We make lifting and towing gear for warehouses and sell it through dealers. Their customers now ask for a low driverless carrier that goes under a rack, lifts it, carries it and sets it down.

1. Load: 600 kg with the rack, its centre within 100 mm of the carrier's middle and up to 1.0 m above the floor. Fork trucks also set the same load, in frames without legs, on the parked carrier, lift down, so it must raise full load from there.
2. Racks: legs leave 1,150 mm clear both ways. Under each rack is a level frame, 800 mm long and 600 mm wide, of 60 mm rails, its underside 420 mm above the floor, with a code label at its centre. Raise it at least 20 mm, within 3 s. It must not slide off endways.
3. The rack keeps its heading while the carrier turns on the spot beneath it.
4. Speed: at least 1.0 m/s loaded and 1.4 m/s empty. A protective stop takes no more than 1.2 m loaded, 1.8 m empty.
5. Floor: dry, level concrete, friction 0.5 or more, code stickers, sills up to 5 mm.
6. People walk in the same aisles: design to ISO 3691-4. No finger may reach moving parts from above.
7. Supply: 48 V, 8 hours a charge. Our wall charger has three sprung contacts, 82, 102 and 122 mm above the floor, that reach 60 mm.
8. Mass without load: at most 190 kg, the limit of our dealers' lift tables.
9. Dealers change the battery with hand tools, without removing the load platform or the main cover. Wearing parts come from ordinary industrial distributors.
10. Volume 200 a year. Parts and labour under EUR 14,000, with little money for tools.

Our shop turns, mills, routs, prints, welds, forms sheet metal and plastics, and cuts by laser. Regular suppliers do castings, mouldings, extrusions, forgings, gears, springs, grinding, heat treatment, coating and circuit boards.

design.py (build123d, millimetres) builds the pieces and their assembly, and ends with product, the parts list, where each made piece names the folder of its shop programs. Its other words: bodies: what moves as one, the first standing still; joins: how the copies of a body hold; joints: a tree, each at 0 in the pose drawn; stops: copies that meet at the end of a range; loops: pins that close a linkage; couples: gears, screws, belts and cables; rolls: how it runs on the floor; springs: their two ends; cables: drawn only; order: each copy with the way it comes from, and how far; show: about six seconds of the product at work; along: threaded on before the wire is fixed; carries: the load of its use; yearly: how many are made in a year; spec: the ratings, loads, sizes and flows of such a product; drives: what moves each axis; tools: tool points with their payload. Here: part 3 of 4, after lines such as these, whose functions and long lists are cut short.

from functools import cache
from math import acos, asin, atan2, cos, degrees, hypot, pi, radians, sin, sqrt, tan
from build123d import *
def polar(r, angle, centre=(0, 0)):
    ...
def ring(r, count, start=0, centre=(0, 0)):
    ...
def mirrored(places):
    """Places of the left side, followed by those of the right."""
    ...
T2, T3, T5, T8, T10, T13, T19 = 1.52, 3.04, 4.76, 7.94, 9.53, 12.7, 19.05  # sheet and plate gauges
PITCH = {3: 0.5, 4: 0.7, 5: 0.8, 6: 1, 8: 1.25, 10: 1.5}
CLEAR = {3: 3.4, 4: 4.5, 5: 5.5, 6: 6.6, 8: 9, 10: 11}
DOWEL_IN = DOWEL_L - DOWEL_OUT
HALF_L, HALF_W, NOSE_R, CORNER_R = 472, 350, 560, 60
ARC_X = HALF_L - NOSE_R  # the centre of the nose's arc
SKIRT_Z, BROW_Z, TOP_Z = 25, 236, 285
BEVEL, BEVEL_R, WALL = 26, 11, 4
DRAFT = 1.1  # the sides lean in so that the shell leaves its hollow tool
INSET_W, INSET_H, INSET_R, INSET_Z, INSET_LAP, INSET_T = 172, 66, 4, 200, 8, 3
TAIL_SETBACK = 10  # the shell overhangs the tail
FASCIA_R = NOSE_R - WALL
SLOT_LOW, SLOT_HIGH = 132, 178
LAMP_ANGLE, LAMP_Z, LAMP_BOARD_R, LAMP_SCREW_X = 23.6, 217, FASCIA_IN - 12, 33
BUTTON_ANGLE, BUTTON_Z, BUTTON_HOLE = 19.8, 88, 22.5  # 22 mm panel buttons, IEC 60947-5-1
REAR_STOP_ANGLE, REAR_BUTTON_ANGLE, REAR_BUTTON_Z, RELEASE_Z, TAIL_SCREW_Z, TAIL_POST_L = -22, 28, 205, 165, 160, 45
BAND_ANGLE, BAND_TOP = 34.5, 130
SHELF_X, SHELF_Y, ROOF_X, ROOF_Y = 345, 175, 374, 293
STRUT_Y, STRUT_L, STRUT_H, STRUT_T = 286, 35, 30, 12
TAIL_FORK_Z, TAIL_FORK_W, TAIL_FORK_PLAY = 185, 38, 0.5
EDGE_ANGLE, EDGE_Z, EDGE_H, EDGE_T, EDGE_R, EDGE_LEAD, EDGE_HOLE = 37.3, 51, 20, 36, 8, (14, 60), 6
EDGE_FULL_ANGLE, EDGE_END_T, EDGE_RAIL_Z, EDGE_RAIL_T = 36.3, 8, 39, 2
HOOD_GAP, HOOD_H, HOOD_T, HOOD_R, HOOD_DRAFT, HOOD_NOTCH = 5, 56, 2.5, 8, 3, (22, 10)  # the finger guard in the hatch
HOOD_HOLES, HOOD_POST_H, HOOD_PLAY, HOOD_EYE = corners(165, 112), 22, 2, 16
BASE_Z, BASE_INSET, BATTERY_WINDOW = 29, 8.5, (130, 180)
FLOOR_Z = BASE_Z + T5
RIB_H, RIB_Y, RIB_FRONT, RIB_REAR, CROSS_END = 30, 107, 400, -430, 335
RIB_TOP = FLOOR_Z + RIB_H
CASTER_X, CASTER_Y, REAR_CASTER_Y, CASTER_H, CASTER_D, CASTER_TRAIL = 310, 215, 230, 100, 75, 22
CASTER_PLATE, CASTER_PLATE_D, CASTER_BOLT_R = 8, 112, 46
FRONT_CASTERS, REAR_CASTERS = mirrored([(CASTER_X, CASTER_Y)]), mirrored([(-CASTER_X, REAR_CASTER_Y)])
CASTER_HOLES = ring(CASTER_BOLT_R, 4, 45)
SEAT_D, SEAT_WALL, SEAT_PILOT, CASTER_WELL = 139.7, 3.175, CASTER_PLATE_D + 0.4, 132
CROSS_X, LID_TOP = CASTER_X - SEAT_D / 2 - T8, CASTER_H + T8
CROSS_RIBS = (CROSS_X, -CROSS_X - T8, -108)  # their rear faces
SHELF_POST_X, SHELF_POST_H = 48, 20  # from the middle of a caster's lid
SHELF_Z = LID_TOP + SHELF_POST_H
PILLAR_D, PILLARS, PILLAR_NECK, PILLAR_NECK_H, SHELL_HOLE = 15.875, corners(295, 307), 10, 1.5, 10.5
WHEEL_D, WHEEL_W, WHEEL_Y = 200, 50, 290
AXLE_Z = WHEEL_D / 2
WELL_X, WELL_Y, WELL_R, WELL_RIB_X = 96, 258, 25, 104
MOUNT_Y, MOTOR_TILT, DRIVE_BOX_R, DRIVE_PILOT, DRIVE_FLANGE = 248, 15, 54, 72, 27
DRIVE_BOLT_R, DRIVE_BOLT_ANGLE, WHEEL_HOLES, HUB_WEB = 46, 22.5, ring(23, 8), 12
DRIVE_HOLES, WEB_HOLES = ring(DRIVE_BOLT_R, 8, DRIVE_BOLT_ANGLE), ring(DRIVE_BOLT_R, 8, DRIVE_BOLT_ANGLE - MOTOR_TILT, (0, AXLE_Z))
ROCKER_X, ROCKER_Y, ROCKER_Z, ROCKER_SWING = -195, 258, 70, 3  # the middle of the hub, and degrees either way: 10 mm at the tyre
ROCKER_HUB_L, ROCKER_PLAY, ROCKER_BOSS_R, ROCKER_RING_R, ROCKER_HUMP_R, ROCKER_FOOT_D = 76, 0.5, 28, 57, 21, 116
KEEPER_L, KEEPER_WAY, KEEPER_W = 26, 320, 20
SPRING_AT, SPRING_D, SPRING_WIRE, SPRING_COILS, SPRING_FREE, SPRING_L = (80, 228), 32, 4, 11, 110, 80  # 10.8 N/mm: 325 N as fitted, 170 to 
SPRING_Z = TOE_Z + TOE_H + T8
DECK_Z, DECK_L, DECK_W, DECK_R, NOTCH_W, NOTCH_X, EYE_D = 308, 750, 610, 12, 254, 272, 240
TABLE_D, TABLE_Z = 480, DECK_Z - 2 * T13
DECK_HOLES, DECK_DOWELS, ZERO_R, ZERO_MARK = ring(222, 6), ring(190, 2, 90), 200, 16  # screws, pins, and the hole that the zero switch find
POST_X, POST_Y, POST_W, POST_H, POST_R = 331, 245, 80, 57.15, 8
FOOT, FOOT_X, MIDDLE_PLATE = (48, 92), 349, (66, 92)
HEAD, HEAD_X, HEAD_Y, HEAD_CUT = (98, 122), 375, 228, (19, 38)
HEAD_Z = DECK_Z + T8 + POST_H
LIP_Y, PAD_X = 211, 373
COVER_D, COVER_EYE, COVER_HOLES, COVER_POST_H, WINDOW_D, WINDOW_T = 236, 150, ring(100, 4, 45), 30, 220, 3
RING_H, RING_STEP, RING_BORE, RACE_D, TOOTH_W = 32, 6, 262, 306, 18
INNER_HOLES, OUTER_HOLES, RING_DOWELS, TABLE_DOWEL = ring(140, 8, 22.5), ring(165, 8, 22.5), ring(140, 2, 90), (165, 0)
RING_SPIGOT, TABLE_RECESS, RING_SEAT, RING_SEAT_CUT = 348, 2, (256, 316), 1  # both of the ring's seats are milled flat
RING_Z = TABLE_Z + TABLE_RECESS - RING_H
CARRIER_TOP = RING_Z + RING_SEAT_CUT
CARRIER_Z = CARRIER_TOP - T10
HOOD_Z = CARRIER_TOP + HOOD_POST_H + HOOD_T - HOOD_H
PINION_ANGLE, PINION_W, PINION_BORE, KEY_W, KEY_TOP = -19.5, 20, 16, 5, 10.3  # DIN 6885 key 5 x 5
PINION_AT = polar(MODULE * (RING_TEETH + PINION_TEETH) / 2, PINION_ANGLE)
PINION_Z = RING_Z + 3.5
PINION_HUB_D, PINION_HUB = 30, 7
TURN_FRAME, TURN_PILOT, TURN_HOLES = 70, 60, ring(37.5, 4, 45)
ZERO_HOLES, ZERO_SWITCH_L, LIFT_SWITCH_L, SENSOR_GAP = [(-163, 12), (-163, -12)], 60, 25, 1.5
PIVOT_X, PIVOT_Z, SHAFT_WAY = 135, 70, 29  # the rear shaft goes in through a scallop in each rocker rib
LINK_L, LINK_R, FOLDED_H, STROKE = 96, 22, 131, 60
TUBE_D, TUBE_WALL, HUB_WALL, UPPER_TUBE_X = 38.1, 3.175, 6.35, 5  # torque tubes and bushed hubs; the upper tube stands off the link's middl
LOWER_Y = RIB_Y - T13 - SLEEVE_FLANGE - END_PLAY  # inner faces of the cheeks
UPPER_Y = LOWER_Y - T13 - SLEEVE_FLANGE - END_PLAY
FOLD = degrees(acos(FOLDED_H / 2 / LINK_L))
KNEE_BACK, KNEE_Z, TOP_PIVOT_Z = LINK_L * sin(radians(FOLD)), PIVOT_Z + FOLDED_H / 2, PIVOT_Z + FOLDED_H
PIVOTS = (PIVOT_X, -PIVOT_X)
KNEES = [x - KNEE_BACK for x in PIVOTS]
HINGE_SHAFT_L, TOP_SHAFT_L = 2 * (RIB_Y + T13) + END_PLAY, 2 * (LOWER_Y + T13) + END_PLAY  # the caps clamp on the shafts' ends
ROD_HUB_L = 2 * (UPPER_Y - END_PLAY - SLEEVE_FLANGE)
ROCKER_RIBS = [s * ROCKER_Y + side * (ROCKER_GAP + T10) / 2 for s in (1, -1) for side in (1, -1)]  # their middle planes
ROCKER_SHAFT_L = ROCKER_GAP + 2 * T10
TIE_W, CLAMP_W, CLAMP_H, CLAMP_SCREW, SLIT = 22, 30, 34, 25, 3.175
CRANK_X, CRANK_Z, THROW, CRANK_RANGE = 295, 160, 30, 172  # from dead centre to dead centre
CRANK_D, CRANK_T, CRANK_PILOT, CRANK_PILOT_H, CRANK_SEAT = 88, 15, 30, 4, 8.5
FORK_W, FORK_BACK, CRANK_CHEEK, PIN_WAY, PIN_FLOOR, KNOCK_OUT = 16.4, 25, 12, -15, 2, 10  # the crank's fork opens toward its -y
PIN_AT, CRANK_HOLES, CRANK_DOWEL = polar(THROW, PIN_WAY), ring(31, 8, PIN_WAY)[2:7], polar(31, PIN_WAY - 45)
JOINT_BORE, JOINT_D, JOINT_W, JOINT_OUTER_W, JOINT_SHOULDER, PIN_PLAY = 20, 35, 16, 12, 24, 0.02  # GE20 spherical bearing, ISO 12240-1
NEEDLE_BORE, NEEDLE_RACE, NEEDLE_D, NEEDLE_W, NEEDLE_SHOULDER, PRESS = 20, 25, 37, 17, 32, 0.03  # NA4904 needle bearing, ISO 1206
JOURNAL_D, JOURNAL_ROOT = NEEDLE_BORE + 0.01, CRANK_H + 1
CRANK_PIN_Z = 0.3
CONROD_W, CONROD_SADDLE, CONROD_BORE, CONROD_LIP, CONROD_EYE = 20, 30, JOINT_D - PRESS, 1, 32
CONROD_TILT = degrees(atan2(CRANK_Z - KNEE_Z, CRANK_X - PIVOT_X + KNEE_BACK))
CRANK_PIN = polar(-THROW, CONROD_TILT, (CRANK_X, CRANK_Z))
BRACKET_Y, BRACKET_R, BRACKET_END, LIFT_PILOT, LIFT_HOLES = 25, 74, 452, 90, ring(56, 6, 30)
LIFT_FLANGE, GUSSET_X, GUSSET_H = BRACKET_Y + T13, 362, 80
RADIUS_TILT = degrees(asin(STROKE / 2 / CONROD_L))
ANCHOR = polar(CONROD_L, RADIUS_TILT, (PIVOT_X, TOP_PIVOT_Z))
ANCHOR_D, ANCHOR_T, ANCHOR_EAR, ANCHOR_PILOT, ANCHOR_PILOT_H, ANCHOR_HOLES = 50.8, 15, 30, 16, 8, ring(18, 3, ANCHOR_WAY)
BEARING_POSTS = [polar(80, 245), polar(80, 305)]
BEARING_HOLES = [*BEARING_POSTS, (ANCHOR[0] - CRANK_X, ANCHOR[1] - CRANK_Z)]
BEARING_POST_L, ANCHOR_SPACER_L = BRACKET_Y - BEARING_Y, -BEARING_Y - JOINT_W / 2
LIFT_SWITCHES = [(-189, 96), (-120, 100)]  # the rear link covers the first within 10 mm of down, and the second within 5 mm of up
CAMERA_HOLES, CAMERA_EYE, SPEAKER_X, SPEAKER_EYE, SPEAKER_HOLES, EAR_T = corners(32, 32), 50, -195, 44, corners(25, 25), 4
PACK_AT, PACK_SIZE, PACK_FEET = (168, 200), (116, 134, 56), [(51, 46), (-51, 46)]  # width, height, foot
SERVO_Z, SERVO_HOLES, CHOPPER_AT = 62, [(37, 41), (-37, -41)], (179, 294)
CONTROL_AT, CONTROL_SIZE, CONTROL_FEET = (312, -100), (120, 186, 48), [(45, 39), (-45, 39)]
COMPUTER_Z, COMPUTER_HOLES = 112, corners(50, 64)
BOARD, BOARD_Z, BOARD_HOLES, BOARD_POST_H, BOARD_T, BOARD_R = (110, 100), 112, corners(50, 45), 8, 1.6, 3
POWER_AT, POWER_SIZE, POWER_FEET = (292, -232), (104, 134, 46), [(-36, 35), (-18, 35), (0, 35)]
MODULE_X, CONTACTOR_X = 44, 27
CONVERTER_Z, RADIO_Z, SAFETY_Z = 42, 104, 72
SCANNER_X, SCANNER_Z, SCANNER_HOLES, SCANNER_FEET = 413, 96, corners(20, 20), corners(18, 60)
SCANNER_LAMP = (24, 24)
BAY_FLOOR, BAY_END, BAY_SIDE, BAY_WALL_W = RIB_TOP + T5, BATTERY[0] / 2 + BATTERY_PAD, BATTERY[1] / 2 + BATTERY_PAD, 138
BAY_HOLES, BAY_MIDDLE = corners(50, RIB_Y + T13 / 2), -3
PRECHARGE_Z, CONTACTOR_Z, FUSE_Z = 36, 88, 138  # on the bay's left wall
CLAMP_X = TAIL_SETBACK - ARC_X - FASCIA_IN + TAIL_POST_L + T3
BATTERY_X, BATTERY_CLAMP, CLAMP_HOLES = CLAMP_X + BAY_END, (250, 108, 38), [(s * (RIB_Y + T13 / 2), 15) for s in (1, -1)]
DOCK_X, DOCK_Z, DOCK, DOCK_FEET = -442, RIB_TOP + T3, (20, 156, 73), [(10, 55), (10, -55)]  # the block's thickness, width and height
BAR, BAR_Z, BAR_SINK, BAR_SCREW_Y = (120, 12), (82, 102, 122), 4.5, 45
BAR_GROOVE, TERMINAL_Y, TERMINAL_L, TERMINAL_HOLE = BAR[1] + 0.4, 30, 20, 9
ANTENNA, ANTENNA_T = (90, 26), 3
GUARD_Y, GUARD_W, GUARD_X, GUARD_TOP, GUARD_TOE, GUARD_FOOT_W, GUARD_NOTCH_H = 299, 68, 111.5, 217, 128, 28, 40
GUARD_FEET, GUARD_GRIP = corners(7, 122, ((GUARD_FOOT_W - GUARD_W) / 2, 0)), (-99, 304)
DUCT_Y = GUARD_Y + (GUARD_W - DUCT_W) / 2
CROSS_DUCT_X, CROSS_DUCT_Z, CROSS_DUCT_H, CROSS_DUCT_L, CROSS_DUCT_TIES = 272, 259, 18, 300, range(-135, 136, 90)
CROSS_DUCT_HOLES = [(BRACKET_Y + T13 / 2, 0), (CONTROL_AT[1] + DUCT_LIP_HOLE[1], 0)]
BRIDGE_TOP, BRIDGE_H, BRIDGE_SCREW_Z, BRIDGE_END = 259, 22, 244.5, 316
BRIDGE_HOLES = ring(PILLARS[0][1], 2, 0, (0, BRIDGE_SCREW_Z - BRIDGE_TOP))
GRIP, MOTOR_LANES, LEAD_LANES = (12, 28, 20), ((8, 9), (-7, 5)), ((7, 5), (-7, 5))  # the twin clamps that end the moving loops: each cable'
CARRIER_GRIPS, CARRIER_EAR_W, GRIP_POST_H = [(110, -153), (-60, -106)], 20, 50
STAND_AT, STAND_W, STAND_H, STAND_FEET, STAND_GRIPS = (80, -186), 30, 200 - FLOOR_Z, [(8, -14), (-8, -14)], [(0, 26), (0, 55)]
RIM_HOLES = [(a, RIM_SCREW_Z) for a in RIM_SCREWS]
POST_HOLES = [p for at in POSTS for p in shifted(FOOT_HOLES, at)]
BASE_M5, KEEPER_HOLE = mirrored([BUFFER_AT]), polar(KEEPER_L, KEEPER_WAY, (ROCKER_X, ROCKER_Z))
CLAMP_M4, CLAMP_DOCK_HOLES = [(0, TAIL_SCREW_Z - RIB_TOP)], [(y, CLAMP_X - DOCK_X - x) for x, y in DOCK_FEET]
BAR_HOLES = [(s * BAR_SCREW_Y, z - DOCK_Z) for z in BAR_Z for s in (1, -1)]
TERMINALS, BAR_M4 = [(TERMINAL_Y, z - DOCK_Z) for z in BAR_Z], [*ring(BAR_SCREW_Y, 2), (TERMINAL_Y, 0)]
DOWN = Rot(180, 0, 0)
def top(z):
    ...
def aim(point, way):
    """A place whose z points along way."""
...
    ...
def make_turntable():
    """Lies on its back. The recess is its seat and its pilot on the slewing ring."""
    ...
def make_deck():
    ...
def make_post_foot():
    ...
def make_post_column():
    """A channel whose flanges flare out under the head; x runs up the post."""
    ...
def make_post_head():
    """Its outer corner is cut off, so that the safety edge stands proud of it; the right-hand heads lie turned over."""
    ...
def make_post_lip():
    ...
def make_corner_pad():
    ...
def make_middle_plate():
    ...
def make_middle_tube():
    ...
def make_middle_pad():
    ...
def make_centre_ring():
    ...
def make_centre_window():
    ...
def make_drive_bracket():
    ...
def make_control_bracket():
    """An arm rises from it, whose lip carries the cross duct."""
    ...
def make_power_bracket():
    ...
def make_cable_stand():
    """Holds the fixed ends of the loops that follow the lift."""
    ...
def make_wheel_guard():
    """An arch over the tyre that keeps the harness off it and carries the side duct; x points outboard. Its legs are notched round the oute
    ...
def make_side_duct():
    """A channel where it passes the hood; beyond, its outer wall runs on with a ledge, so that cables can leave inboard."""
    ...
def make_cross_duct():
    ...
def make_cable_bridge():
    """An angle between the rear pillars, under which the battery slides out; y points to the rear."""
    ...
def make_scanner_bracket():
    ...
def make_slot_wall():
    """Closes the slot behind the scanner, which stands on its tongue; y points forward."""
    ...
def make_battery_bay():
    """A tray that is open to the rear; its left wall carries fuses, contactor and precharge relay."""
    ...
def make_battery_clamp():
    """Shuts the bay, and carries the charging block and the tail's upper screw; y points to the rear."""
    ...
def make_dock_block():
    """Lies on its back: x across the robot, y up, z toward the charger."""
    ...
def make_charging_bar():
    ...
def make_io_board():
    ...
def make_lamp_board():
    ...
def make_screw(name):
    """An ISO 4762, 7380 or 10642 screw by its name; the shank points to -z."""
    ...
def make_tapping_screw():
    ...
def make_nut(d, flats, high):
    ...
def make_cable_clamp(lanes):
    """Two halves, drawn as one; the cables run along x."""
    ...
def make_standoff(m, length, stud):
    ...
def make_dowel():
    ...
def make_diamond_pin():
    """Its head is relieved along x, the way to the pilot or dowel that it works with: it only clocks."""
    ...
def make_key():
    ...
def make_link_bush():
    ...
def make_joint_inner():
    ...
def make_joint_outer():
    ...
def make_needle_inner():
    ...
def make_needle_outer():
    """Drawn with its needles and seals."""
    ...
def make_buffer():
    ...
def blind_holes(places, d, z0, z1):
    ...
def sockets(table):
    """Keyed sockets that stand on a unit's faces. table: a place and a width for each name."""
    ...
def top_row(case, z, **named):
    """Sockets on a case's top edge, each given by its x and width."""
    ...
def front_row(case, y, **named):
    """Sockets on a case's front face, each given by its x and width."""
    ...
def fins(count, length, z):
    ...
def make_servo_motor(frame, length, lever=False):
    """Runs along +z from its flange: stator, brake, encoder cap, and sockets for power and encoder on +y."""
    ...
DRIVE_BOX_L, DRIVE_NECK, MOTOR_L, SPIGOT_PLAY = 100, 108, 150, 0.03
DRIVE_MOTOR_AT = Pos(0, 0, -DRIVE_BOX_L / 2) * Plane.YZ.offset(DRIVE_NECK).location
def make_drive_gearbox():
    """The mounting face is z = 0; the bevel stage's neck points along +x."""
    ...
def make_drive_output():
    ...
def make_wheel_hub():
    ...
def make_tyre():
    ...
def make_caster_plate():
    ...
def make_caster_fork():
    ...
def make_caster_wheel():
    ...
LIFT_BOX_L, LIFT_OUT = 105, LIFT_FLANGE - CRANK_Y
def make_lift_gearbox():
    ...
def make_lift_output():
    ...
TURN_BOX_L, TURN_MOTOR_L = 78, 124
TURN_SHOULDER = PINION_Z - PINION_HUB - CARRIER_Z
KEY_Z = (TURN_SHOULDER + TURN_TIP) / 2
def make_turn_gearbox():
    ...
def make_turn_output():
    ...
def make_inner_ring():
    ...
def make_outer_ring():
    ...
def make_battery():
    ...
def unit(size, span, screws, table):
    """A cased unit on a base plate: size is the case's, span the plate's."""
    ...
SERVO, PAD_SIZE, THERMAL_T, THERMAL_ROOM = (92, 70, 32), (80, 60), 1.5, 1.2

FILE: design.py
SERVO_SOCKETS = top_row(SERVO, 21, supply=(-39, 12), motor=(-25, 12), encoder=(-12, 10), safety=(0, 10), CAN_in=(11, 9), CAN_out=(22, 9))
COMPUTER, CONVERTER, RADIO, FUSE_BLOCK = (110, 116, 38), (76, 48, 24), (76, 48, 22), (76, 44, 32)
SAFETY, PRECHARGE, CHOPPER = (76, 96, 36), (76, 30, 18), (76, 56, 36)
COMPUTER_PORTS = ("supply", "radio", "speaker", "floor_camera", "top_camera", "drives", "board", "scanner")
COMPUTER_SOCKETS = top_row(COMPUTER, 26, **{name: (10.5 * (k - 3.5), 9.5) for k, name in enumerate(COMPUTER_PORTS)})
CONVERTER_SOCKETS = front_row(CONVERTER, 0, computer=(-27, 12), board=(-9, 12), safety=(9, 12), supply=(27, 12))
RADIO_SOCKETS = front_row(RADIO, 0, left=(-25, 10), data=(0, 10), right=(25, 10))
FUSE_SOCKETS = front_row(FUSE_BLOCK, 11, plus=(-27, 16), turn=(-9, 13), right=(9, 13), minus=(27, 16)) | front_row(FUSE_BLOCK, -11, left=(-27, 13), lift=(-9, 13), chopper=(9, 13))
SAFETY_SOCKETS = top_row(SAFETY, 24, supply=(-31, 10), CAN_in=(-19, 10), CAN_out=(-6, 10), scanner=(6, 10), start=(19, 10), front_stop=(31, 10)) | {
    name: (aim((-SAFETY[0] / 2, y, z), (-1, 0, 0)), 10) for z, row in ((13, ("left", "lift", "turn", "right")), (28, ("contactor", "rear_stop", "release", "edge")))
    for name, y in zip(row, (36, 16, -16, -36))}
PRECHARGE_SOCKETS = top_row(PRECHARGE, 11, drives=(-31, 9), battery=(31, 9)) | {"coil": (aim((25, -PRECHARGE[1] / 2, 11), (0, -1, 0)), 9)}
CHOPPER_SOCKETS = front_row(CHOPPER, 0, supply=(-26, 13))
CONTACTOR_STUDS, CONTACTOR_H, STUD_L = ring(11, 2), 40, 12
CONTACTOR_SOCKETS = {"coil": (Pos(0, -12, CONTACTOR_H - 1), 8)}
CAMERA_SOCKETS = {"data": (aim((-26, 0, 45), (-1, 0, 0)), 12)}
SCANNER_SOCKETS = {name: (aim((x, -31, 20), (0, -1, 0)), 14) for name, x in (("data", -10), ("safety", 10))}


def make_servo_drive():
    with BuildPart() as drive:
        add(unit(SERVO, (SERVO[0], 94), SERVO_HOLES, SERVO_SOCKETS))
        block(*PAD_SIZE, 0, THERMAL_ROOM, 2, mode=Mode.SUBTRACT)
        fins(8, 56, SERVO[2])
    return drive.part


def make_thermal_pad():
    """Drawn free; the drive squeezes it by a fifth."""
    return flat_plate(PAD_SIZE, THERMAL_T, 2)


def make_computer():
    with BuildPart() as computer:
        add(unit(COMPUTER, (COMPUTER[0], 140), COMPUTER_HOLES, COMPUTER_SOCKETS))
        fins(10, 100, COMPUTER[2])
    return computer.part


def make_converter():
    return unit(CONVERTER, (100, CONVERTER[1]), ring(MODULE_X, 2), CONVERTER_SOCKETS)


def make_radio():
    return unit(RADIO, (100, RADIO[1]), ring(MODULE_X, 2), RADIO_SOCKETS)


def make_fuse_block():
    return unit(FUSE_BLOCK, (100, FUSE_BLOCK[1]), ring(MODULE_X, 2), FUSE_SOCKETS)


def make_safety_controller():
    return unit(SAFETY, (100, SAFETY[1]), ring(MODULE_X, 2), SAFETY_SOCKETS)


def make_precharge_relay():
    return unit(PRECHARGE, (100, PRECHARGE[1]), ring(MODULE_X, 2), PRECHARGE_SOCKETS)


def make_braking_chopper():
    with BuildPart() as chopper:
        add(unit(CHOPPER, (100, CHOPPER[1]), ring(MODULE_X, 2), CHOPPER_SOCKETS))
        with Locations((10, 0)):
            fins(5, 46, CHOPPER[2])
    return chopper.part


def make_safety_edge():
    """A hollow rubber profile that trips after 3 mm and gives 20; its chambers are not drawn."""
    end = [polar(FASCIA_R + t, a, (ARC_X, 0)) for t, a in ((EDGE_T, EDGE_FULL_ANGLE), (2 * EDGE_T, EDGE_FULL_ANGLE), (2 * EDGE_T, EDGE_ANGLE + 1), (EDGE_END_T, EDGE_ANGLE))]
    with BuildPart() as edge:
        add(curved(FASCIA_R + EDGE_RAIL_T, FASCIA_R + EDGE_T, EDGE_Z, EDGE_Z + EDGE_H, EDGE_ANGLE))
        fillet([e for e in edge.edges().filter_by(GeomType.CIRCLE) if e.radius > FASCIA_R + EDGE_T - 1], EDGE_R)
        with BuildSketch():
            Polygon(*end, align=None)
            mirror(about=Plane.XZ)
        extrude(amount=2 * EDGE_Z, dir=(0, 0, 1), mode=Mode.SUBTRACT)
    return edge.part


def make_edge_rail():
    """The safety edge's own rail. The tail's lower screws hold its flange to the chassis' rim."""
    with BuildPart() as rail:
        add(curved(FASCIA_R, FASCIA_R + EDGE_RAIL_T, EDGE_RAIL_Z, EDGE_Z + EDGE_H, BAND_ANGLE))
        add(curved(FASCIA_R + 0.2, FASCIA_R + EDGE_RAIL_T, EDGE_RAIL_Z, EDGE_Z + EDGE_H, EDGE_ANGLE))  # the ends stand free where the tail's corners turn away
        radial_holes(RIM_HOLES, CLEAR[4])
        radial_holes([EDGE_LEAD], EDGE_HOLE)
    return rail.part


def make_contactor():
    with BuildPart() as contactor:
        block(66, 40, 0, EAR_T, 6)
        rod(42, 0, CONTACTOR_H)
        chamfer(contactor.edges().group_by(Axis.Z)[-1], 2)
        holes(ring(CONTACTOR_X, 2), CLEAR[4])
        with Locations(*CONTACTOR_STUDS):
            rod(8, CONTACTOR_H, CONTACTOR_H + STUD_L)
        sockets(CONTACTOR_SOCKETS)
    return contactor.part


def make_camera():
    """Looks along -z through its flange."""
    with BuildPart() as camera:
        block(76, 76, 0, EAR_T, 5)
        block(52, 52, EAR_T, 60, 5)
        rod(44, 0, 30, Mode.SUBTRACT)
        rod(18, 18, 30)
        holes(CAMERA_HOLES, CLEAR[4])
        sockets(CAMERA_SOCKETS)
    return camera.part


def make_speaker():
    with BuildPart() as speaker:
        block(62, 62, 0, EAR_T + 1, 6)
        with Locations((0, 0, EAR_T + 1)):
            Cone(27, 16, 10, align=(Align.CENTER, Align.CENTER, Align.MIN))
        rod(34, 15, 26)
        Cone(22, 8, 10, align=(Align.CENTER, Align.CENTER, Align.MIN), mode=Mode.SUBTRACT)
        holes(SPEAKER_HOLES, CLEAR[4])
    return speaker.part


SCANNER_BASE_H = 40


def make_scanner():
    with BuildPart() as scanner:
        block(62, 62, 0, SCANNER_BASE_H, 8)
        blind_holes(SCANNER_HOLES, 3, 0, 7)
        sockets(SCANNER_SOCKETS)
    return scanner.part


def make_scanner_window():
    with BuildPart() as window:
        with Locations((0, 0, SCANNER_BASE_H)):
            Cone(29, 33, 26, align=(Align.CENTER, Align.CENTER, Align.MIN))
        fillet(window.edges().group_by(Axis.Z)[-1], 3)
    return window.part


def make_scanner_lamp():
    """The green lamp that says the scanner's field is clear."""
    with BuildPart() as lamp:
        with Locations(SCANNER_LAMP):
            rod(6, SCANNER_BASE_H, SCANNER_BASE_H + 4)
        fillet(lamp.edges().group_by(Axis.Z)[-1], 2.5)
    return lamp.part


def make_proximity_switch(length):
    with BuildPart() as switch:
        rod(8, 0, length - 5)
        rod(6.5, length - 5, length)
    return switch.part


BUTTON_L = 38


def make_stop_button():
    with BuildPart() as button:
        rod(40, 10, 20)
        fillet(button.edges().group_by(Axis.Z)[-1], 7)
        rod(29, 0, 6)
        rod(22, -20, 10)
        rod(20, -BUTTON_L, -20)
    return button.part


def make_lit_button():
    with BuildPart() as button:
        rod(30, 0, 4)
        chamfer(button.edges().group_by(Axis.Z)[-1], 1.5)
        rod(20, 3, 4, Mode.SUBTRACT)
        rod(15, 3, 5)
        rod(22, -20, 0)
        rod(20, -BUTTON_L, -20)
    return button.part


def make_antenna():
    return flat_plate(ANTENNA, ANTENNA_T)


# ---- Places
SCREWS = {
    "Caster screw": "ISO4762 M8x16", "Camera screw": "ISO4762 M4x8", "Speaker screw": "ISO4762 M4x10",
    "Lift gearbox screw": "ISO4762 M10x30", "Crank screw": "ISO4762 M8x20", "End cap screw": "ISO10642 M5x16",
    "Small cap screw": "ISO10642 M5x16", "Clamp screw": "ISO4762 M6x30", "Turn gearbox screw": "ISO10642 M5x20",
    "Switch plate screw": "ISO4762 M5x14", "Ring screw": "ISO4762 M8x25", "Centre screw": "ISO7380 M4x12",
    "Keeper screw": "ISO10642 M5x12", "Bearing plate screw": "ISO4762 M10x80", "Anchor pin screw": "ISO4762 M10x45",
    "Drive gearbox screw": "ISO7380 M8x25", "Wheel screw": "ISO4762 M6x25", "Servo screw": "ISO4762 M4x8",
    "Bracket screw": "ISO4762 M4x10", "Computer screw": "ISO4762 M4x8", "Board screw": "ISO4762 M3x6",
    "Module screw": "ISO4762 M4x8", "Scanner screw": "ISO4762 M3x12", "Scanner bracket screw": "ISO4762 M4x8",
    "Bay screw": "ISO7380 M5x12", "Battery screw": "ISO4762 M5x12", "Bar screw": "ISO7380 M4x20", "Terminal screw": "ISO4762 M4x8",
    "Dock screw": "ISO7380 M6x16", "Pillar screw": "ISO7380 M6x16", "Shell screw": "ISO10642 M6x16",
    "Nose screw": "ISO7380 M4x10", "Tail screw": "ISO7380 M4x10", "Shelf screw": "ISO7380 M5x12",
    "Turntable screw": "ISO10642 M8x30", "Deck screw": "ISO10642 M8x25", "Post screw": "ISO10642 M6x20",
    "Anchor screw": "ISO4762 M8x25", "Hood screw": "ISO7380 M4x8", "Cable clamp screw": "ISO7380 M4x25",
    "Spring post screw": "ISO7380 M6x25", "Guard screw": "ISO4762 M4x8", "Duct screw": "ISO7380 M4x8", "Bridge screw": "ISO7380 M4x12",
}
SIDES = ENDS = (Location(), Rot(0, 0, 180))  # left and right, or front and rear
TAIL = Pos(TAIL_SETBACK, 0) * Rot(0, 0, 180)
FASCIAS = (Location(), TAIL)
TO_RIGHT = Plane.XZ.location  # stands a flat piece up, its z toward -y
TO_LEFT = Rot(0, 0, 180) * TO_RIGHT
TO_FRONT = Plane.YZ.location


def spots(frames, places, z=0, turn=Location()):
    return [frame * Pos(x, y, z) * turn for frame in frames for x, y in places]


def copies(piece, places):
    return [piece.moved(place) for place in places]


def screws(name, places):
    return copies(make_screw(SCREWS[name]), places)


def shaft_ends(xs, y, z):
    return [Pos(x, s * y, z) * way for x in xs for s, way in ((1, TO_LEFT), (-1, TO_RIGHT))]


def on_top(places, z):
    return [place * top(z) for place in places]


def hub_ends(places, length):
    return [place * end * top(length / 2) for place in places for end in (Location(), DOWN)]


HERE, MIDDLE = [Location()], [(0, 0)]
SEATS, SWIVELS = spots(HERE, FRONT_CASTERS), spots(HERE, FRONT_CASTERS + REAR_CASTERS)
MOUNTS = [Pos(0, MOUNT_Y, AXLE_Z) * TO_LEFT * Rot(0, 0, MOTOR_TILT), Pos(0, -MOUNT_Y, AXLE_Z) * TO_RIGHT * Rot(0, 0, 180 - MOTOR_TILT)]
WHEELS = on_top(MOUNTS, WHEEL_Y - MOUNT_Y)
ROCKER_HUBS = spots(HERE, mirrored([(ROCKER_X, ROCKER_Y)]), ROCKER_Z, TO_RIGHT)
KEEPERS = [end * Rot(0, 0, way) for end, way in zip(shaft_ends([ROCKER_X], ROCKER_Y + ROCKER_SHAFT_L / 2, ROCKER_Z), (180 - KEEPER_WAY, KEEPER_WAY))]
LOWER_LINKS = [Pos(x - KNEE_BACK / 2, 0, (PIVOT_Z + KNEE_Z) / 2) * TO_RIGHT * Rot(0, 0, 90 + FOLD) for x in PIVOTS]
UPPER_LINKS = [Pos(x - KNEE_BACK / 2, 0, (TOP_PIVOT_Z + KNEE_Z) / 2) * TO_RIGHT * Rot(0, 0, 90 - FOLD) for x in PIVOTS]
LINK_SIDES = [link * side * Pos(0, 0, y) for links, y in ((LOWER_LINKS, LOWER_Y), (UPPER_LINKS, UPPER_Y)) for link in links for side in (Location(), DOWN)]
CAPS = shaft_ends(PIVOTS, HINGE_SHAFT_L / 2, PIVOT_Z) + shaft_ends(PIVOTS, TOP_SHAFT_L / 2, TOP_PIVOT_Z)
TIES = [Pos(-KNEE_BACK, y, KNEE_Z) * TO_RIGHT for y in (RIB_Y + T13, -RIB_Y)]
LIFT_BOX = Pos(CRANK_X, LIFT_FLANGE, CRANK_Z) * TO_RIGHT

CRANK_TURN = Rot(0, 0, 180 + CONROD_TILT - PIN_WAY)
CRANK = LIFT_BOX * top(LIFT_OUT) * CRANK_TURN
BEARING_FACE = LIFT_BOX * top(T13 + BEARING_POST_L + T19)
ANCHOR_AT = Pos(ANCHOR[0], 0, ANCHOR[1]) * TO_RIGHT
SMALL_ENDS, BIG_ENDS = ([Pos(x, 0, z) * TO_RIGHT for x, z in ends] for ends in ([(KNEES[0], KNEE_Z), (PIVOT_X, TOP_PIVOT_Z)], [CRANK_PIN, ANCHOR]))
CONRODS = [end * top(-JOINT_OUTER_W / 2 - CONROD_LIP) * Rot(0, 0, tilt) for end, tilt in zip(SMALL_ENDS, (CONROD_TILT, RADIUS_TILT))]
TABLE = top(TABLE_Z + T13) * DOWN
PIN_PAIRS = [spots(HERE, places, z - DOWEL_IN, Rot(0, 0, 90)) for places, z in ((RING_DOWELS, RING_Z), (DECK_DOWELS, TABLE_Z + T13))]
DIAMOND_PINS = [*(pair[1] for pair in PIN_PAIRS), TABLE * Pos(*TABLE_DOWEL, T13 - TABLE_RECESS - DOWEL_IN), CRANK * Pos(*CRANK_DOWEL, DOWEL_IN) * Rot(0, 0, PIN_WAY - 45) * DOWN]
TURN_BOX = Pos(*PINION_AT, CARRIER_Z)
DRIVE_MOTORS = [mount * DRIVE_MOTOR_AT for mount in MOUNTS]
LIFT_MOTOR, TURN_MOTOR = LIFT_BOX * Pos(0, 0, -LIFT_BOX_L) * Rot(0, 180, 0), TURN_BOX * Pos(0, 0, -TURN_BOX_L) * DOWN
TURN_SHAFT = TURN_BOX * Rot(0, 0, PINION_ANGLE)
SMALL_CAPS = [Pos(*PINION_AT, PINION_Z + PINION_W), CRANK * top(JOURNAL_ROOT + NEEDLE_W)]
CAMERAS = [Pos(0, 0, FLOOR_Z) * Rot(0, 0, 90), Pos(0, 0, CARRIER_Z) * DOWN]
RIB_SWITCHES = [Pos(x, 0, z) * TO_LEFT for x, z in LIFT_SWITCHES]
SWITCHES = [*on_top(RIB_SWITCHES, LOWER_Y + T13 + SENSOR_GAP), Pos(-ZERO_R, 0, TABLE_Z - SENSOR_GAP) * DOWN]
SPRINGS = spots(HERE, mirrored([SPRING_AT]), SPRING_Z)
GUARDS = [side * Pos(0, GUARD_Y, FLOOR_Z) * Rot(0, 0, 90) for side in SIDES]
CROSS_DUCT, BRIDGE = Pos(CROSS_DUCT_X, 0, CROSS_DUCT_Z) * Rot(0, 0, 90), Pos(PILLAR_D / 2 + T3 - PILLARS[0][0], 0, BRIDGE_TOP) * Rot(0, 0, 90)
STAND = Pos(*STAND_AT, FLOOR_Z) * Rot(0, 0, 180)
GRIP_POSTS = spots(HERE, CARRIER_GRIPS, CARRIER_Z, DOWN)
MOTOR_GRIPS = [*(Pos(*at, GUARD_TOP) * side for at, side in zip(mirrored([GUARD_GRIP]), SIDES)), STAND * Pos(*STAND_GRIPS[0], STAND_H), GRIP_POSTS[0] * top(GRIP_POST_H) * Rot(0, 0, 180)]
LEAD_GRIPS = [STAND * Pos(*STAND_GRIPS[1], STAND_H), GRIP_POSTS[1] * top(GRIP_POST_H) * Rot(0, 0, 90)]
PACKS = [Pos(*at, FLOOR_Z) * side for at, side in zip(mirrored([PACK_AT]), SIDES)]
CONTROL, POWER, CHOPPER_PLACE = Pos(*CONTROL_AT, FLOOR_Z), Pos(*POWER_AT, LID_TOP), Pos(*CHOPPER_AT, FLOOR_Z)
BAY, CLAMP = Pos(BATTERY_X, 0, RIB_TOP), Pos(CLAMP_X, 0, RIB_TOP) * Rot(0, 0, 90)


def outer_face(bracket, z):
    return bracket * Pos(0, 0, z) * TO_RIGHT


def inner_face(bracket, z):
    return bracket * Pos(0, T5, z) * TO_LEFT


SERVOS = [face(pack, SERVO_Z) for pack in PACKS for face in (outer_face, inner_face)]
COMPUTER_AT, BOARD_AT = outer_face(CONTROL, COMPUTER_Z), inner_face(CONTROL, BOARD_Z)
CONVERTER_AT, RADIO_AT, SAFETY_AT = inner_face(POWER, CONVERTER_Z), inner_face(POWER, RADIO_Z), outer_face(POWER, SAFETY_Z)
PRECHARGE_AT, CONTACTOR_AT, FUSE_AT = (inner_face(BAY * Pos(BAY_MIDDLE, BAY_SIDE), z) for z in (PRECHARGE_Z, CONTACTOR_Z, FUSE_Z))
MODULES = [CONVERTER_AT, RADIO_AT, SAFETY_AT, FUSE_AT, PRECHARGE_AT, CHOPPER_PLACE]
SCANNER_AT = Pos(SCANNER_X, 0, SCANNER_Z)
BATTERY_AT = BAY * top(T5)
DOCK_AT = Pos(DOCK_X, 0, DOCK_Z) * Rot(0, 0, 180) * TO_FRONT
TAIL_SCREWS = [*(TAIL * radial(a, FASCIA_R + EDGE_RAIL_T, z) for a, z in RIM_HOLES), TAIL * radial(0, FASCIA_R, TAIL_SCREW_Z)]
SHELF_POSTS = spots(SEATS, [(SHELF_POST_X, 0)], LID_TOP)
LAMPS = [radial(s * LAMP_ANGLE, LAMP_BOARD_R - BOARD_T, LAMP_Z) for s in (1, -1)]
INSETS = [side * Pos(0, HALF_W - WALL - lean(INSET_Z), INSET_Z) * Rot(DRAFT, 0, 0) * TO_RIGHT for side in SIDES]
STOPS = [radial(-BUTTON_ANGLE, FASCIA_R + T2, BUTTON_Z), TAIL * radial(REAR_STOP_ANGLE, FASCIA_R, REAR_BUTTON_Z)]
STARTS = [radial(BUTTON_ANGLE, FASCIA_R + T2, BUTTON_Z), *(TAIL * radial(REAR_BUTTON_ANGLE, FASCIA_R, z) for z in (REAR_BUTTON_Z, RELEASE_Z))]
BUTTONS = {"Stop button-1": STOPS[0], "Start button-1": STARTS[0], "Stop button-2": STOPS[1], "Main switch-1": STARTS[1], "Brake release button-1": STARTS[2]}
NUT_SEAT = WALL + 0.22  # a flat nut bears on the curved wall with its corners
BUTTON_NUTS = [button * top(-NUT_SEAT - band) * DOWN for button, band in zip(BUTTONS.values(), (T2, T2, 0, 0, 0))]


def at_posts(x, y, z, turn=Location()):
    return spots(ENDS, [(x, y), (x, -y)], z, turn)


if __name__ == "__main__":
    assembly = Compound(children=[
        Pos(0, 0, BASE_Z) * make_base_plate(),  # Base plate-1
        *copies(make_cross_rib(), spots(HERE, [(x, 0) for x in CROSS_RIBS], FLOOR_Z, TO_FRONT)),  # Cross rib
        *copies(make_long_rib(), spots(HERE, [(0, RIB_Y + T13), (0, -RIB_Y)], 0, TO_RIGHT)),  # Long rib
        *copies(make_well_rib(), spots(SIDES[:1], [(WELL_RIB_X, 0)], FLOOR_Z, TO_FRONT) + spots(SIDES[1:], [(-WELL_RIB_X - T5, 0)], FLOOR_Z, TO_FRONT)),  # Well rib
        *copies(make_rocker_rib(), spots(HERE, [(0, y + T10 / 2) for y in ROCKER_RIBS], 0, TO_RIGHT)),  # Rocker rib
        *copies(make_seat_tube(), on_top(SEATS, BASE_Z)),  # Seat tube
        *copies(make_seat_strut(), [Pos(CASTER_X - T8 / 2, y, FLOOR_Z) * TO_FRONT for y in (RIB_Y + T13, SEAT_D / 2 - CASTER_Y)]),  # Seat strut
        *copies(make_seat_lid(), on_top(SEATS, LID_TOP - T10)),  # Seat lid
        Pos(0, LIFT_FLANGE, 0) * TO_RIGHT * make_lift_bracket(),  # Lift bracket-1
        Pos(GUSSET_X, LIFT_FLANGE, FLOOR_Z) * TO_FRONT * make_gusset(),  # Gusset-1
        *copies(make_rim(), FASCIAS),  # Rim
        *copies(make_caster_plate(), SWIVELS),  # Caster plate
        *copies(make_caster_fork(), SWIVELS),  # Caster fork
        *copies(make_caster_wheel(), spots(SWIVELS, [(-CASTER_TRAIL, 0)], CASTER_D / 2, TO_LEFT)),  # Caster wheel
        *screws("Caster screw", spots(SWIVELS, CASTER_HOLES, CASTER_H - CASTER_PLATE, DOWN)),  # Caster screw
        *copies(make_buffer(), spots(HERE, BASE_M5, FLOOR_Z)),  # Buffer
        *copies(make_carrier_web(), spots(HERE, [(0, MOUNT_Y + T13), (0, -MOUNT_Y)], 0, TO_RIGHT)),  # Carrier web
        *copies(make_rocker_hub(), ROCKER_HUBS),  # Rocker hub
        *copies(make_rocker_foot(), [Pos(*at, CASTER_H) * side for at, side in zip(REAR_CASTERS, SIDES)]),  # Rocker foot
        *copies(make_rocker_shaft(), on_top(KEEPERS, -ROCKER_SHAFT_L)),  # Rocker shaft
        *copies(make_shaft_keeper(), KEEPERS),  # Shaft keeper
        *screws("Keeper screw", spots(KEEPERS, [(0, 0), (KEEPER_L, 0)], T5)),  # Keeper screw
        *copies(make_spring_seat(), [at * side for at, side in zip(on_top(SPRINGS, -T8), SIDES)]),  # Spring seat
        *copies(make_rocker_spring(), SPRINGS),  # Rocker spring
        *copies(make_spring_post(), on_top(SPRINGS, FLOOR_Z - SPRING_Z)),  # Spring post
        *screws("Spring post screw", spots(HERE, mirrored([SPRING_AT]), BASE_Z, DOWN)),  # Spring post screw
        *copies(make_drive_gearbox(), MOUNTS),  # Drive gearbox
        *copies(make_servo_motor(80, MOTOR_L, lever=True), DRIVE_MOTORS),  # Drive motor
        *copies(make_drive_output(), MOUNTS),  # Drive output
        *screws("Drive gearbox screw", spots(MOUNTS, DRIVE_HOLES, T13)),  # Drive gearbox screw
        *copies(make_wheel_hub(), WHEELS),  # Wheel hub
        *copies(make_tyre(), WHEELS),  # Tyre
        *screws("Wheel screw", spots(MOUNTS, WHEEL_HOLES, DRIVE_FLANGE + HUB_WEB)),  # Wheel screw
        LIFT_BOX * make_lift_gearbox(),  # Lift gearbox-1
        LIFT_MOTOR * make_servo_motor(80, MOTOR_L),  # Lift motor-1
        LIFT_BOX * CRANK_TURN * make_lift_output(),  # Lift output-1
        *screws("Lift gearbox screw", spots([LIFT_BOX], LIFT_HOLES, T13)),  # Lift gearbox screw
        CRANK * make_crank(),  # Crank-1
        *screws("Crank screw", spots([CRANK], CRANK_HOLES, CRANK_T - CRANK_SEAT)),  # Crank screw
        CRANK * Pos(*PIN_AT, CRANK_PIN_Z) * make_crank_pin(),  # Crank pin-1
        CRANK * top(JOURNAL_ROOT) * make_needle_inner(),  # Needle bearing inner ring-1
        CRANK * top(JOURNAL_ROOT) * make_needle_outer(),  # Needle bearing outer ring-1
        BEARING_FACE * Rot(0, 180, 0) * make_bearing_plate(),  # Bearing plate-1
        *copies(make_bearing_post(), spots([LIFT_BOX], BEARING_POSTS, T13)),  # Bearing post
        *screws("Bearing plate screw", spots([BEARING_FACE], BEARING_POSTS)),  # Bearing plate screw
        ANCHOR_AT * top(JOINT_W / 2) * make_anchor_spacer(),  # Anchor spacer-1
        *screws("Anchor pin screw", spots([BEARING_FACE], BEARING_HOLES[2:])),  # Anchor pin screw
        ANCHOR_AT * make_anchor_pin(),  # Anchor pin-1
        *screws("Anchor screw", spots([ANCHOR_AT], ANCHOR_HOLES, -LIFT_FLANGE, DOWN)),  # Anchor screw
        *copies(make_connecting_rod(), CONRODS),  # Connecting rod
        *copies(make_joint_inner(), BIG_ENDS),  # Spherical bearing inner ring
        *copies(make_joint_outer(), BIG_ENDS),  # Spherical bearing outer ring
        *copies(make_rod_hub(), SMALL_ENDS),  # Rod hub
        *copies(make_link_cheek(), LINK_SIDES),  # Link cheek
        *copies(make_lower_torque_tube(), LOWER_LINKS),  # Lower torque tube
        *copies(make_upper_torque_tube(), spots(UPPER_LINKS, [(UPPER_TUBE_X, 0)])),  # Upper torque tube
        *copies(make_link_bush(), spots(LINK_SIDES, ring(LINK_L / 2, 2), T13) + hub_ends(SMALL_ENDS, ROD_HUB_L) + hub_ends(ROCKER_HUBS, ROCKER_HUB_L)),  # Link bush
        *copies(make_hinge_shaft(), [Pos(x, HINGE_SHAFT_L / 2, z) * TO_RIGHT for xs, z in ((PIVOTS, PIVOT_Z), (KNEES, KNEE_Z)) for x in xs]),  # Hinge shaft
        *copies(make_top_shaft(), [Pos(x, TOP_SHAFT_L / 2, TOP_PIVOT_Z) * TO_RIGHT for x in PIVOTS]),  # Top shaft
        *copies(make_end_cap(), CAPS + on_top(SPRINGS, SPRING_L)),  # End cap
        *screws("End cap screw", on_top(CAPS, T5) + on_top(SPRINGS, SPRING_L + T5)),  # End cap screw
        *copies(make_tie_rod(), TIES),  # Tie rod
        *screws("Clamp screw", [tie * aim((s * (PIVOT_X + CLAMP_W / 2), CLAMP_SCREW, T13 / 2), (s, 0, 0)) for tie in TIES for s in (1, -1)]),  # Clamp screw
        Pos(0, 0, CARRIER_Z) * make_lift_carrier(),  # Lift carrier-1
        *copies(make_carrier_lug(), shaft_ends(PIVOTS, LOWER_Y, TOP_PIVOT_Z)),  # Carrier lug
        *copies(make_small_cap(), SMALL_CAPS),  # Small cap
        *screws("Small cap screw", on_top(SMALL_CAPS, T5)),  # Small cap screw
        TURN_BOX * make_turn_gearbox(),  # Turn gearbox-1
        TURN_MOTOR * make_servo_motor(60, TURN_MOTOR_L),  # Turn motor-1
        TURN_SHAFT * make_turn_output(),  # Turn output-1
        *screws("Turn gearbox screw", spots([TURN_BOX], TURN_HOLES, T10)),  # Turn gearbox screw
        TURN_SHAFT * Pos(0, 0, KEY_Z) * make_key(),  # Key-1
        TURN_SHAFT * Pos(0, 0, TURN_SHOULDER + PINION_HUB) * make_pinion(),  # Pinion-1
        *copies(make_standoff(4, HOOD_POST_H, 8), spots(HERE, HOOD_HOLES, CARRIER_TOP)),  # Hood standoff
        top(HOOD_Z) * make_hood(),  # Hood-1
        *screws("Hood screw", spots(HERE, HOOD_HOLES, HOOD_Z + HOOD_H)),  # Hood screw
        *copies(make_dowel(), [pair[0] for pair in PIN_PAIRS]),  # Dowel
        *copies(make_diamond_pin(), DIAMOND_PINS),  # Diamond pin
        top(RING_Z) * make_inner_ring(),  # Slewing inner ring-1
        top(RING_Z) * make_outer_ring(),  # Slewing outer ring-1
        *screws("Ring screw", spots(HERE, INNER_HOLES, RING_Z + RING_H - RING_STEP - 10)),  # Ring screw
        Pos(0, 0, CARRIER_Z - T5) * make_switch_plate(),  # Switch plate-1
        *screws("Switch plate screw", spots(HERE, ZERO_HOLES, CARRIER_Z - T5, DOWN)),  # Switch plate screw
        *copies(make_proximity_switch(LIFT_SWITCH_L), SWITCHES[:2]),  # Lift proximity switch
        SWITCHES[2] * make_proximity_switch(ZERO_SWITCH_L),  # Zero proximity switch-1
        *copies(make_nut(8, 13, 4), [*on_top(RIB_SWITCHES, RIB_Y + T13), Pos(-ZERO_R, 0, CARRIER_Z - T5) * DOWN]),  # Switch nut
        *copies(make_camera(), CAMERAS),  # Camera
        *screws("Camera screw", spots(CAMERAS, CAMERA_HOLES, EAR_T)),  # Camera screw
        *copies(make_standoff(4, COVER_POST_H, 8), spots(HERE, COVER_HOLES, CARRIER_TOP)),  # Centre standoff
        Pos(0, 0, CARRIER_TOP + COVER_POST_H) * make_centre_window(),  # Centre window-1
        Pos(0, 0, CARRIER_TOP + COVER_POST_H + WINDOW_T) * make_centre_ring(),  # Centre ring-1
        *screws("Centre screw", spots(HERE, COVER_HOLES, CARRIER_TOP + COVER_POST_H + WINDOW_T + T3)),  # Centre screw
        TABLE * make_turntable(),  # Turntable-1
        *screws("Turntable screw", spots(HERE, OUTER_HOLES, TABLE_Z + T13)),  # Turntable screw
        Pos(0, 0, DECK_Z - T13) * make_deck(),  # Deck-1
        *screws("Deck screw", spots(HERE, DECK_HOLES, DECK_Z)),  # Deck screw
        *copies(make_post_foot(), at_posts(FOOT_X, POST_Y, DECK_Z)),  # Post foot
        *copies(make_post_column(), at_posts(POST_X, POST_Y, HEAD_Z - POST_H / 2, TO_FRONT * Rot(0, 0, 90))),  # Post column
        *copies(make_post_head(), [end * at for end in ENDS for at in (Pos(HEAD_X, HEAD_Y, HEAD_Z), Pos(HEAD_X, -HEAD_Y, HEAD_Z + T8) * DOWN)]),  # Post head
        *copies(make_post_lip(), at_posts(HEAD_X + HEAD[0] / 2 - T13, LIP_Y, HEAD_Z + T8, TO_FRONT)),  # Post lip
        *copies(make_corner_pad(), at_posts(PAD_X, HEAD_Y, HEAD_Z + T8)),  # Corner pad
        *copies(make_middle_plate(), [place for z in (DECK_Z, HEAD_Z) for place in spots(SIDES, [(0, POST_Y)], z)]),  # Middle plate
        *copies(make_middle_tube(), spots(SIDES, [(0, POST_Y)], HEAD_Z - POST_H / 2, TO_LEFT)),  # Middle tube
        *copies(make_middle_pad(), spots(SIDES, [(0, POST_Y)], HEAD_Z + T8)),  # Middle pad
        *screws("Post screw", spots(HERE, POST_HOLES, DECK_Z - T13, DOWN)),  # Post screw
        Pos(SPEAKER_X, 0, FLOOR_Z) * make_speaker(),  # Speaker-1
        *screws("Speaker screw", spots([Pos(SPEAKER_X, 0)], SPEAKER_HOLES, FLOOR_Z + EAR_T + 1)),  # Speaker screw
        *copies(make_drive_bracket(), PACKS),  # Drive bracket
        *copies(make_thermal_pad(), SERVOS),  # Thermal pad
        *copies(make_servo_drive(), SERVOS),  # Servo drive
        *screws("Servo screw", spots(SERVOS, SERVO_HOLES, EAR_T)),  # Servo screw
        CONTROL * make_control_bracket(),  # Control bracket-1
        COMPUTER_AT * make_computer(),  # Computer-1
        *screws("Computer screw", spots([COMPUTER_AT], COMPUTER_HOLES, EAR_T)),  # Computer screw
        *copies(make_standoff(3, BOARD_POST_H, 4.5), spots([BOARD_AT], BOARD_HOLES)),  # Board standoff
        BOARD_AT * Pos(0, 0, BOARD_POST_H) * make_io_board(),  # IO board-1
        *screws("Board screw", spots([BOARD_AT], BOARD_HOLES, BOARD_POST_H + BOARD_T)),  # Board screw
        POWER * make_power_bracket(),  # Power bracket-1
        CONVERTER_AT * make_converter(),  # Converter-1
        RADIO_AT * make_radio(),  # Radio-1
        SAFETY_AT * make_safety_controller(),  # Safety controller-1
        FUSE_AT * make_fuse_block(),  # Fuse block-1
        PRECHARGE_AT * make_precharge_relay(),  # Precharge relay-1
        CHOPPER_PLACE * make_braking_chopper(),  # Braking chopper-1
        CONTACTOR_AT * make_contactor(),  # Contactor-1
        *screws("Module screw", spots(MODULES, ring(MODULE_X, 2), EAR_T) + spots([CONTACTOR_AT], ring(CONTACTOR_X, 2), EAR_T)),  # Module screw
        *screws("Bracket screw", spots(PACKS, PACK_FEET, T5) + spots([CONTROL], CONTROL_FEET, T5) + spots([STAND], STAND_FEET, T5) + spots([POWER], POWER_FEET, T5)),  # Bracket screw
        STAND * make_cable_stand(),  # Cable stand-1
        *copies(make_wheel_guard(), GUARDS),  # Wheel guard
        *screws("Guard screw", spots(GUARDS, GUARD_FEET, T3)),  # Guard screw
        *copies(make_side_duct(), spots(SIDES, [(0, DUCT_Y)], GUARD_TOP)),  # Side duct
        CROSS_DUCT * make_cross_duct(),  # Cross duct-1
        *screws("Duct screw", spots([CROSS_DUCT], CROSS_DUCT_HOLES, T2)),  # Duct screw
        BRIDGE * make_cable_bridge(),  # Cable bridge-1
        *screws("Bridge screw", spots([BRIDGE * TO_RIGHT], BRIDGE_HOLES)),  # Bridge screw
        *copies(make_standoff(4, GRIP_POST_H, 8), GRIP_POSTS),  # Clamp standoff
        *copies(make_cable_clamp(MOTOR_LANES), MOTOR_GRIPS),  # Cable clamp
        *copies(make_cable_clamp(LEAD_LANES), LEAD_GRIPS),  # Lead clamp
        *screws("Cable clamp screw", on_top(MOTOR_GRIPS + LEAD_GRIPS, GRIP[2])),  # Cable clamp screw
        Pos(SCANNER_X, 0, FLOOR_Z) * make_scanner_bracket(),  # Scanner bracket-1
        SCANNER_AT * Rot(0, 0, -90) * make_slot_wall(),  # Slot wall-1
        SCANNER_AT * make_scanner(),  # Scanner-1
        SCANNER_AT * make_scanner_window(),  # Scanner window-1
        SCANNER_AT * make_scanner_lamp(),  # Scanner lamp-1
        *screws("Scanner screw", spots([SCANNER_AT], SCANNER_HOLES, -2 * T3, DOWN)),  # Scanner screw
        *screws("Scanner bracket screw", spots([Pos(SCANNER_X, 0)], SCANNER_FEET, FLOOR_Z + T3)),  # Scanner bracket screw
        DOCK_AT * make_dock_block(),  # Dock block-1
        *copies(make_charging_bar(), spots([DOCK_AT], [(0, z - DOCK_Z) for z in BAR_Z], -BAR_SINK)),  # Charging bar
        *screws("Bar screw", spots([DOCK_AT], BAR_HOLES, -DOCK[0], DOWN)),  # Bar screw
        *copies(make_standoff(4, TERMINAL_L, 4.5), spots([DOCK_AT], TERMINALS, -BAR_SINK, DOWN)),  # Terminal standoff
        *screws("Terminal screw", spots([DOCK_AT], TERMINALS, -BAR_SINK - TERMINAL_L, DOWN)),  # Terminal screw
        *screws("Dock screw", spots([CLAMP], CLAMP_DOCK_HOLES, 0, DOWN)),  # Dock screw
        BAY * make_battery_bay(),  # Battery bay-1
        *screws("Bay screw", spots([BAY], BAY_HOLES, T5)),  # Bay screw
        BATTERY_AT * make_battery(),  # Battery-1
        CLAMP * make_battery_clamp(),  # Battery clamp-1
        *screws("Battery screw", spots([CLAMP], CLAMP_HOLES, T3)),  # Battery screw
        TAIL_SCREWS[-1] * top(-WALL - TAIL_POST_L) * make_standoff(4, TAIL_POST_L, 5),  # Tail standoff-1

        *copies(make_pillar(), spots(HERE, PILLARS, FLOOR_Z)),  # Pillar
        *screws("Pillar screw", spots(HERE, PILLARS, BASE_Z, DOWN)),  # Pillar screw
        *copies(make_standoff(5, SHELF_POST_H, 7), SHELF_POSTS),  # Shelf standoff
        make_nose(),  # Nose-1
        TAIL * make_tail(),  # Tail-1
        make_lower_band(),  # Lower band-1
        make_front_plate(),  # Front plate-1
        *copies(make_shelf(), [top(SHELF_Z), top(SHELF_Z + WALL) * DOWN]),  # Shelf
        *copies(make_tail_fork(), [TAIL * top(TAIL_FORK_Z), TAIL * top(TAIL_FORK_Z + WALL) * DOWN]),  # Tail fork
        TAIL * make_safety_edge(),  # Safety edge-1
        TAIL * make_edge_rail(),  # Edge rail-1
        *copies(make_slot_strut(), [Pos(SHELF_X, s * STRUT_Y + STRUT_T / 2, SHELF_Z + WALL) * TO_RIGHT for s in (1, -1)]),  # Slot strut
        Pos(0, 0, SLOT_HIGH) * make_slot_roof(),  # Slot roof-1
        make_left_lens(),  # Left lens-1
        make_right_lens(),  # Right lens-1
        *copies(make_lamp_board(), LAMPS),  # Lamp board
        *copies(make_tapping_screw(), spots(LAMPS, ring(LAMP_SCREW_X, 2), 0, DOWN)),  # Lamp screw
        *copies(make_stop_button(), STOPS),  # Stop button
        STARTS[0] * make_lit_button(),  # Start button-1
        STARTS[1] * make_lit_button(),  # Main switch-1
        STARTS[2] * make_lit_button(),  # Brake release button-1
        *copies(make_nut(22, 27, 5), BUTTON_NUTS),  # Button nut
        *screws("Nose screw", [radial(a, FASCIA_R + T2, z) for a, z in RIM_HOLES]),  # Nose screw
        *screws("Tail screw", TAIL_SCREWS),  # Tail screw
        *screws("Shelf screw", on_top(SHELF_POSTS, SHELF_POST_H + WALL)),  # Shelf screw
        make_shell(),  # Shell-1
        *copies(make_side_inset(), INSETS),  # Side inset
        *copies(make_antenna(), on_top(INSETS, INSET_T)),  # Antenna
        *screws("Shell screw", spots(HERE, PILLARS, TOP_Z)),  # Shell screw
    ])


# ---- The product
def n(name, first=1, last=None):
    """The names of a piece's copies, from first to last."""
    return [f"{name}-{k}" for k in range(first, (last or first) + 1)]


def ones(*names, k=1):
    return [f"{name}-{k}" for name in names]


def share(name, k, each):
    """The copies that belong to the k-th of several like units."""
    return n(name, (k - 1) * each + 1, k * each)


def made(material, finish, *names):
    return {name: {"folder": name.lower().replace(" ", "_"), "material": material, "finish": finish} for name in names}


def bought(name, finish, grams, material="steel", threads=()):
    return {"bought": name, "finish": finish, "grams": grams, "material": material, **({"threads": list(threads)} if threads else {})}


def thread(m, z0, z1, places=MIDDLE, male=False, pitch=None):
    return [{"male": male, "d": m, "pitch": pitch or PITCH[m], "from": [x, y, z0], "to": [x, y, z1]} for x, y in places]


def standoff(m, length, stud, grams):
    return bought(f"hexagon standoff M{m} x {length}, male and female", "nickel", grams, "brass", thread(m, 0, -stud, male=True) + thread(m, length, max(length - 12, 1)))


STEEL, STRONG, ALLOY, ALUMINIUM = "mild steel S235", "structural steel S355", "alloy steel 42CrMo4", "aluminium 6061-T6"
FRAME_PAINT, DECK_PAINT, BLACK = "#34373b paint", "#2b2b2d paint", "#17181b plastic"
DRIVE_UNIT = "right-angle servo gearmotor 48 V 750 W 3000 rpm, gearbox 20:1, with encoder and brake with hand release"
LIFT_UNIT = "planetary servo gearmotor 48 V 750 W 3000 rpm, gearbox 200:1 of 700 N m peak whose flange bears 18 kN across and 300 N m of tilt, with brake and encoder"
TURN_UNIT = "planetary servo gearmotor 48 V 400 W 3000 rpm, gearbox 40:1 of frame 70 whose taper roller bearings bear 3.2 kN across, with brake and encoder"
CASTER_UNIT, WHEEL_UNIT = "swivel castor 75 mm, polyurethane, 300 kg", "drive wheel 200 x 50, polyurethane on cast iron"
RING_UNIT, JOINT_UNIT = "sealed four-point slewing bearing 262 x 366 x 32, 120 teeth of module 3, hardened", "spherical plain bearing GE20"
SCANNER_UNIT, NEEDLE_UNIT = "safety laser scanner 24 V 4 W with switched fields to 3 m", "sealed needle roller bearing NA4904 2RS, 20 x 37 x 17"
EDGE_UNIT = "safety edge 20 x 36 on a flanged rail, 20 mm of travel, with end resistor, 24 V"
BUTTON_THREAD = thread(22, 0, -20, male=True, pitch=1)

PIECES = {
    **made(STRONG, FRAME_PAINT, "Base plate", "Cross rib", "Long rib", "Well rib", "Rocker rib", "Seat strut", "Seat lid", "Lift bracket", "Gusset", "Lift carrier", "Carrier lug"),
    **made(STEEL, FRAME_PAINT, "Seat tube", "Rim", "Battery clamp", "Scanner bracket"),
    **made(STRONG, "zinc steel", "Carrier web", "Rocker hub", "Rocker foot", "Spring seat", "Link cheek", "Lower torque tube", "Upper torque tube", "Tie rod", "Connecting rod", "Rod hub"),
    **made(STEEL, "zinc steel", "Shaft keeper", "End cap", "Small cap", "Switch plate", "Bearing post", "Anchor spacer", "Spring post"),
    **made("spring steel", "blackened steel", "Rocker spring"),
    **made(ALLOY, "blackened steel", "Hinge shaft", "Top shaft", "Rocker shaft", "Crank", "Crank pin", "Anchor pin", "Pinion"),
    **made(ALUMINIUM, "aluminium", "Bearing plate"),
    **made(ALUMINIUM, "black anodised aluminium", "Pillar"),
    **made("aluminium 5052-H32", "aluminium", "Drive bracket", "Power bracket", "Cable stand", "Battery bay", "Wheel guard", "Side duct", "Cross duct", "Cable bridge"),
    **made("aluminium 5052-H32", "black anodised aluminium", "Control bracket"),
    **made(ALUMINIUM, DECK_PAINT, "Deck", "Turntable"),
    **made("aluminium 5052-H32", "#3c3c3e paint", "Centre ring"),
    **made("aluminium 5052-H32", "#141517 paint", "Slot wall"),
    **made(STEEL, "#1d1e21 paint", "Post foot", "Post column", "Post head", "Post lip", "Middle plate", "Middle tube", "Lower band"),
    **made("rubber NBR", "#3a3b3e rubber", "Corner pad", "Middle pad"),
    **made("ABS", "#f08c14 paint", "Shell"),
    **made("ABS", BLACK, "Nose", "Tail", "Slot roof", "Side inset", "Tail fork", "Hood"),
    **made("ABS", "#46474b plastic", "Shelf", "Slot strut"),
    **made("acrylic", "#36373c plastic", "Front plate"),
    **made("acrylic", "#4c4c4e plastic", "Centre window"),  # smoked; clear to the camera's infrared
    **made("PETG", "#f2f6e4 plastic", "Left lens", "Right lens"),  # translucent
    **made("acetal (POM)", BLACK, "Dock block"),
    **made("copper", "silver", "Charging bar"),
    **made("FR4", "green", "IO board", "Lamp board"),
    **{name: {"bought": size, "finish": "blackened steel"} for name, size in SCREWS.items()},
    "Lamp screw": {"bought": "TAPPING 2.9x9.5"},
    "Dowel": {"bought": "ISO2338 8x16"},
    "Switch nut": {"bought": "ISO4035 M8x1"},
    "Diamond pin": bought("diamond locating pin, head 10 g6, shank 8 m6, 16 long, hardened and ground", "steel", 7),
    "Key": bought("parallel key DIN 6885 A 5 x 5 x 25", "steel", 5),
    "Centre standoff": standoff(4, COVER_POST_H, 8, 10),
    "Hood standoff": standoff(4, HOOD_POST_H, 8, 8),
    "Tail standoff": standoff(4, TAIL_POST_L, 5, 15),
    "Board standoff": standoff(3, BOARD_POST_H, 4.5, 2),
    "Shelf standoff": standoff(5, SHELF_POST_H, 7, 8),
    "Terminal standoff": standoff(4, TERMINAL_L, 4.5, 7),
    "Clamp standoff": standoff(4, GRIP_POST_H, 8, 17),
    "Cable clamp": bought("twin cable clamp for 9 and 5 mm, with cover plate", "#2f6b45 plastic", 9, "PP"),
    "Lead clamp": bought("twin cable clamp for 5 and 5 mm, with cover plate", "#2f6b45 plastic", 9, "PP"),
    "Link bush": bought("flanged plain bush 25 x 28 x 11.5, PTFE on bronze", "bronze", 15, "bronze"),
    "Needle bearing inner ring": bought(NEEDLE_UNIT, "steel", 23),
    "Needle bearing outer ring": bought(NEEDLE_UNIT, "steel", 55),
    "Spherical bearing inner ring": bought(JOINT_UNIT, "steel", 30),
    "Spherical bearing outer ring": bought(JOINT_UNIT, "blackened steel", 35),
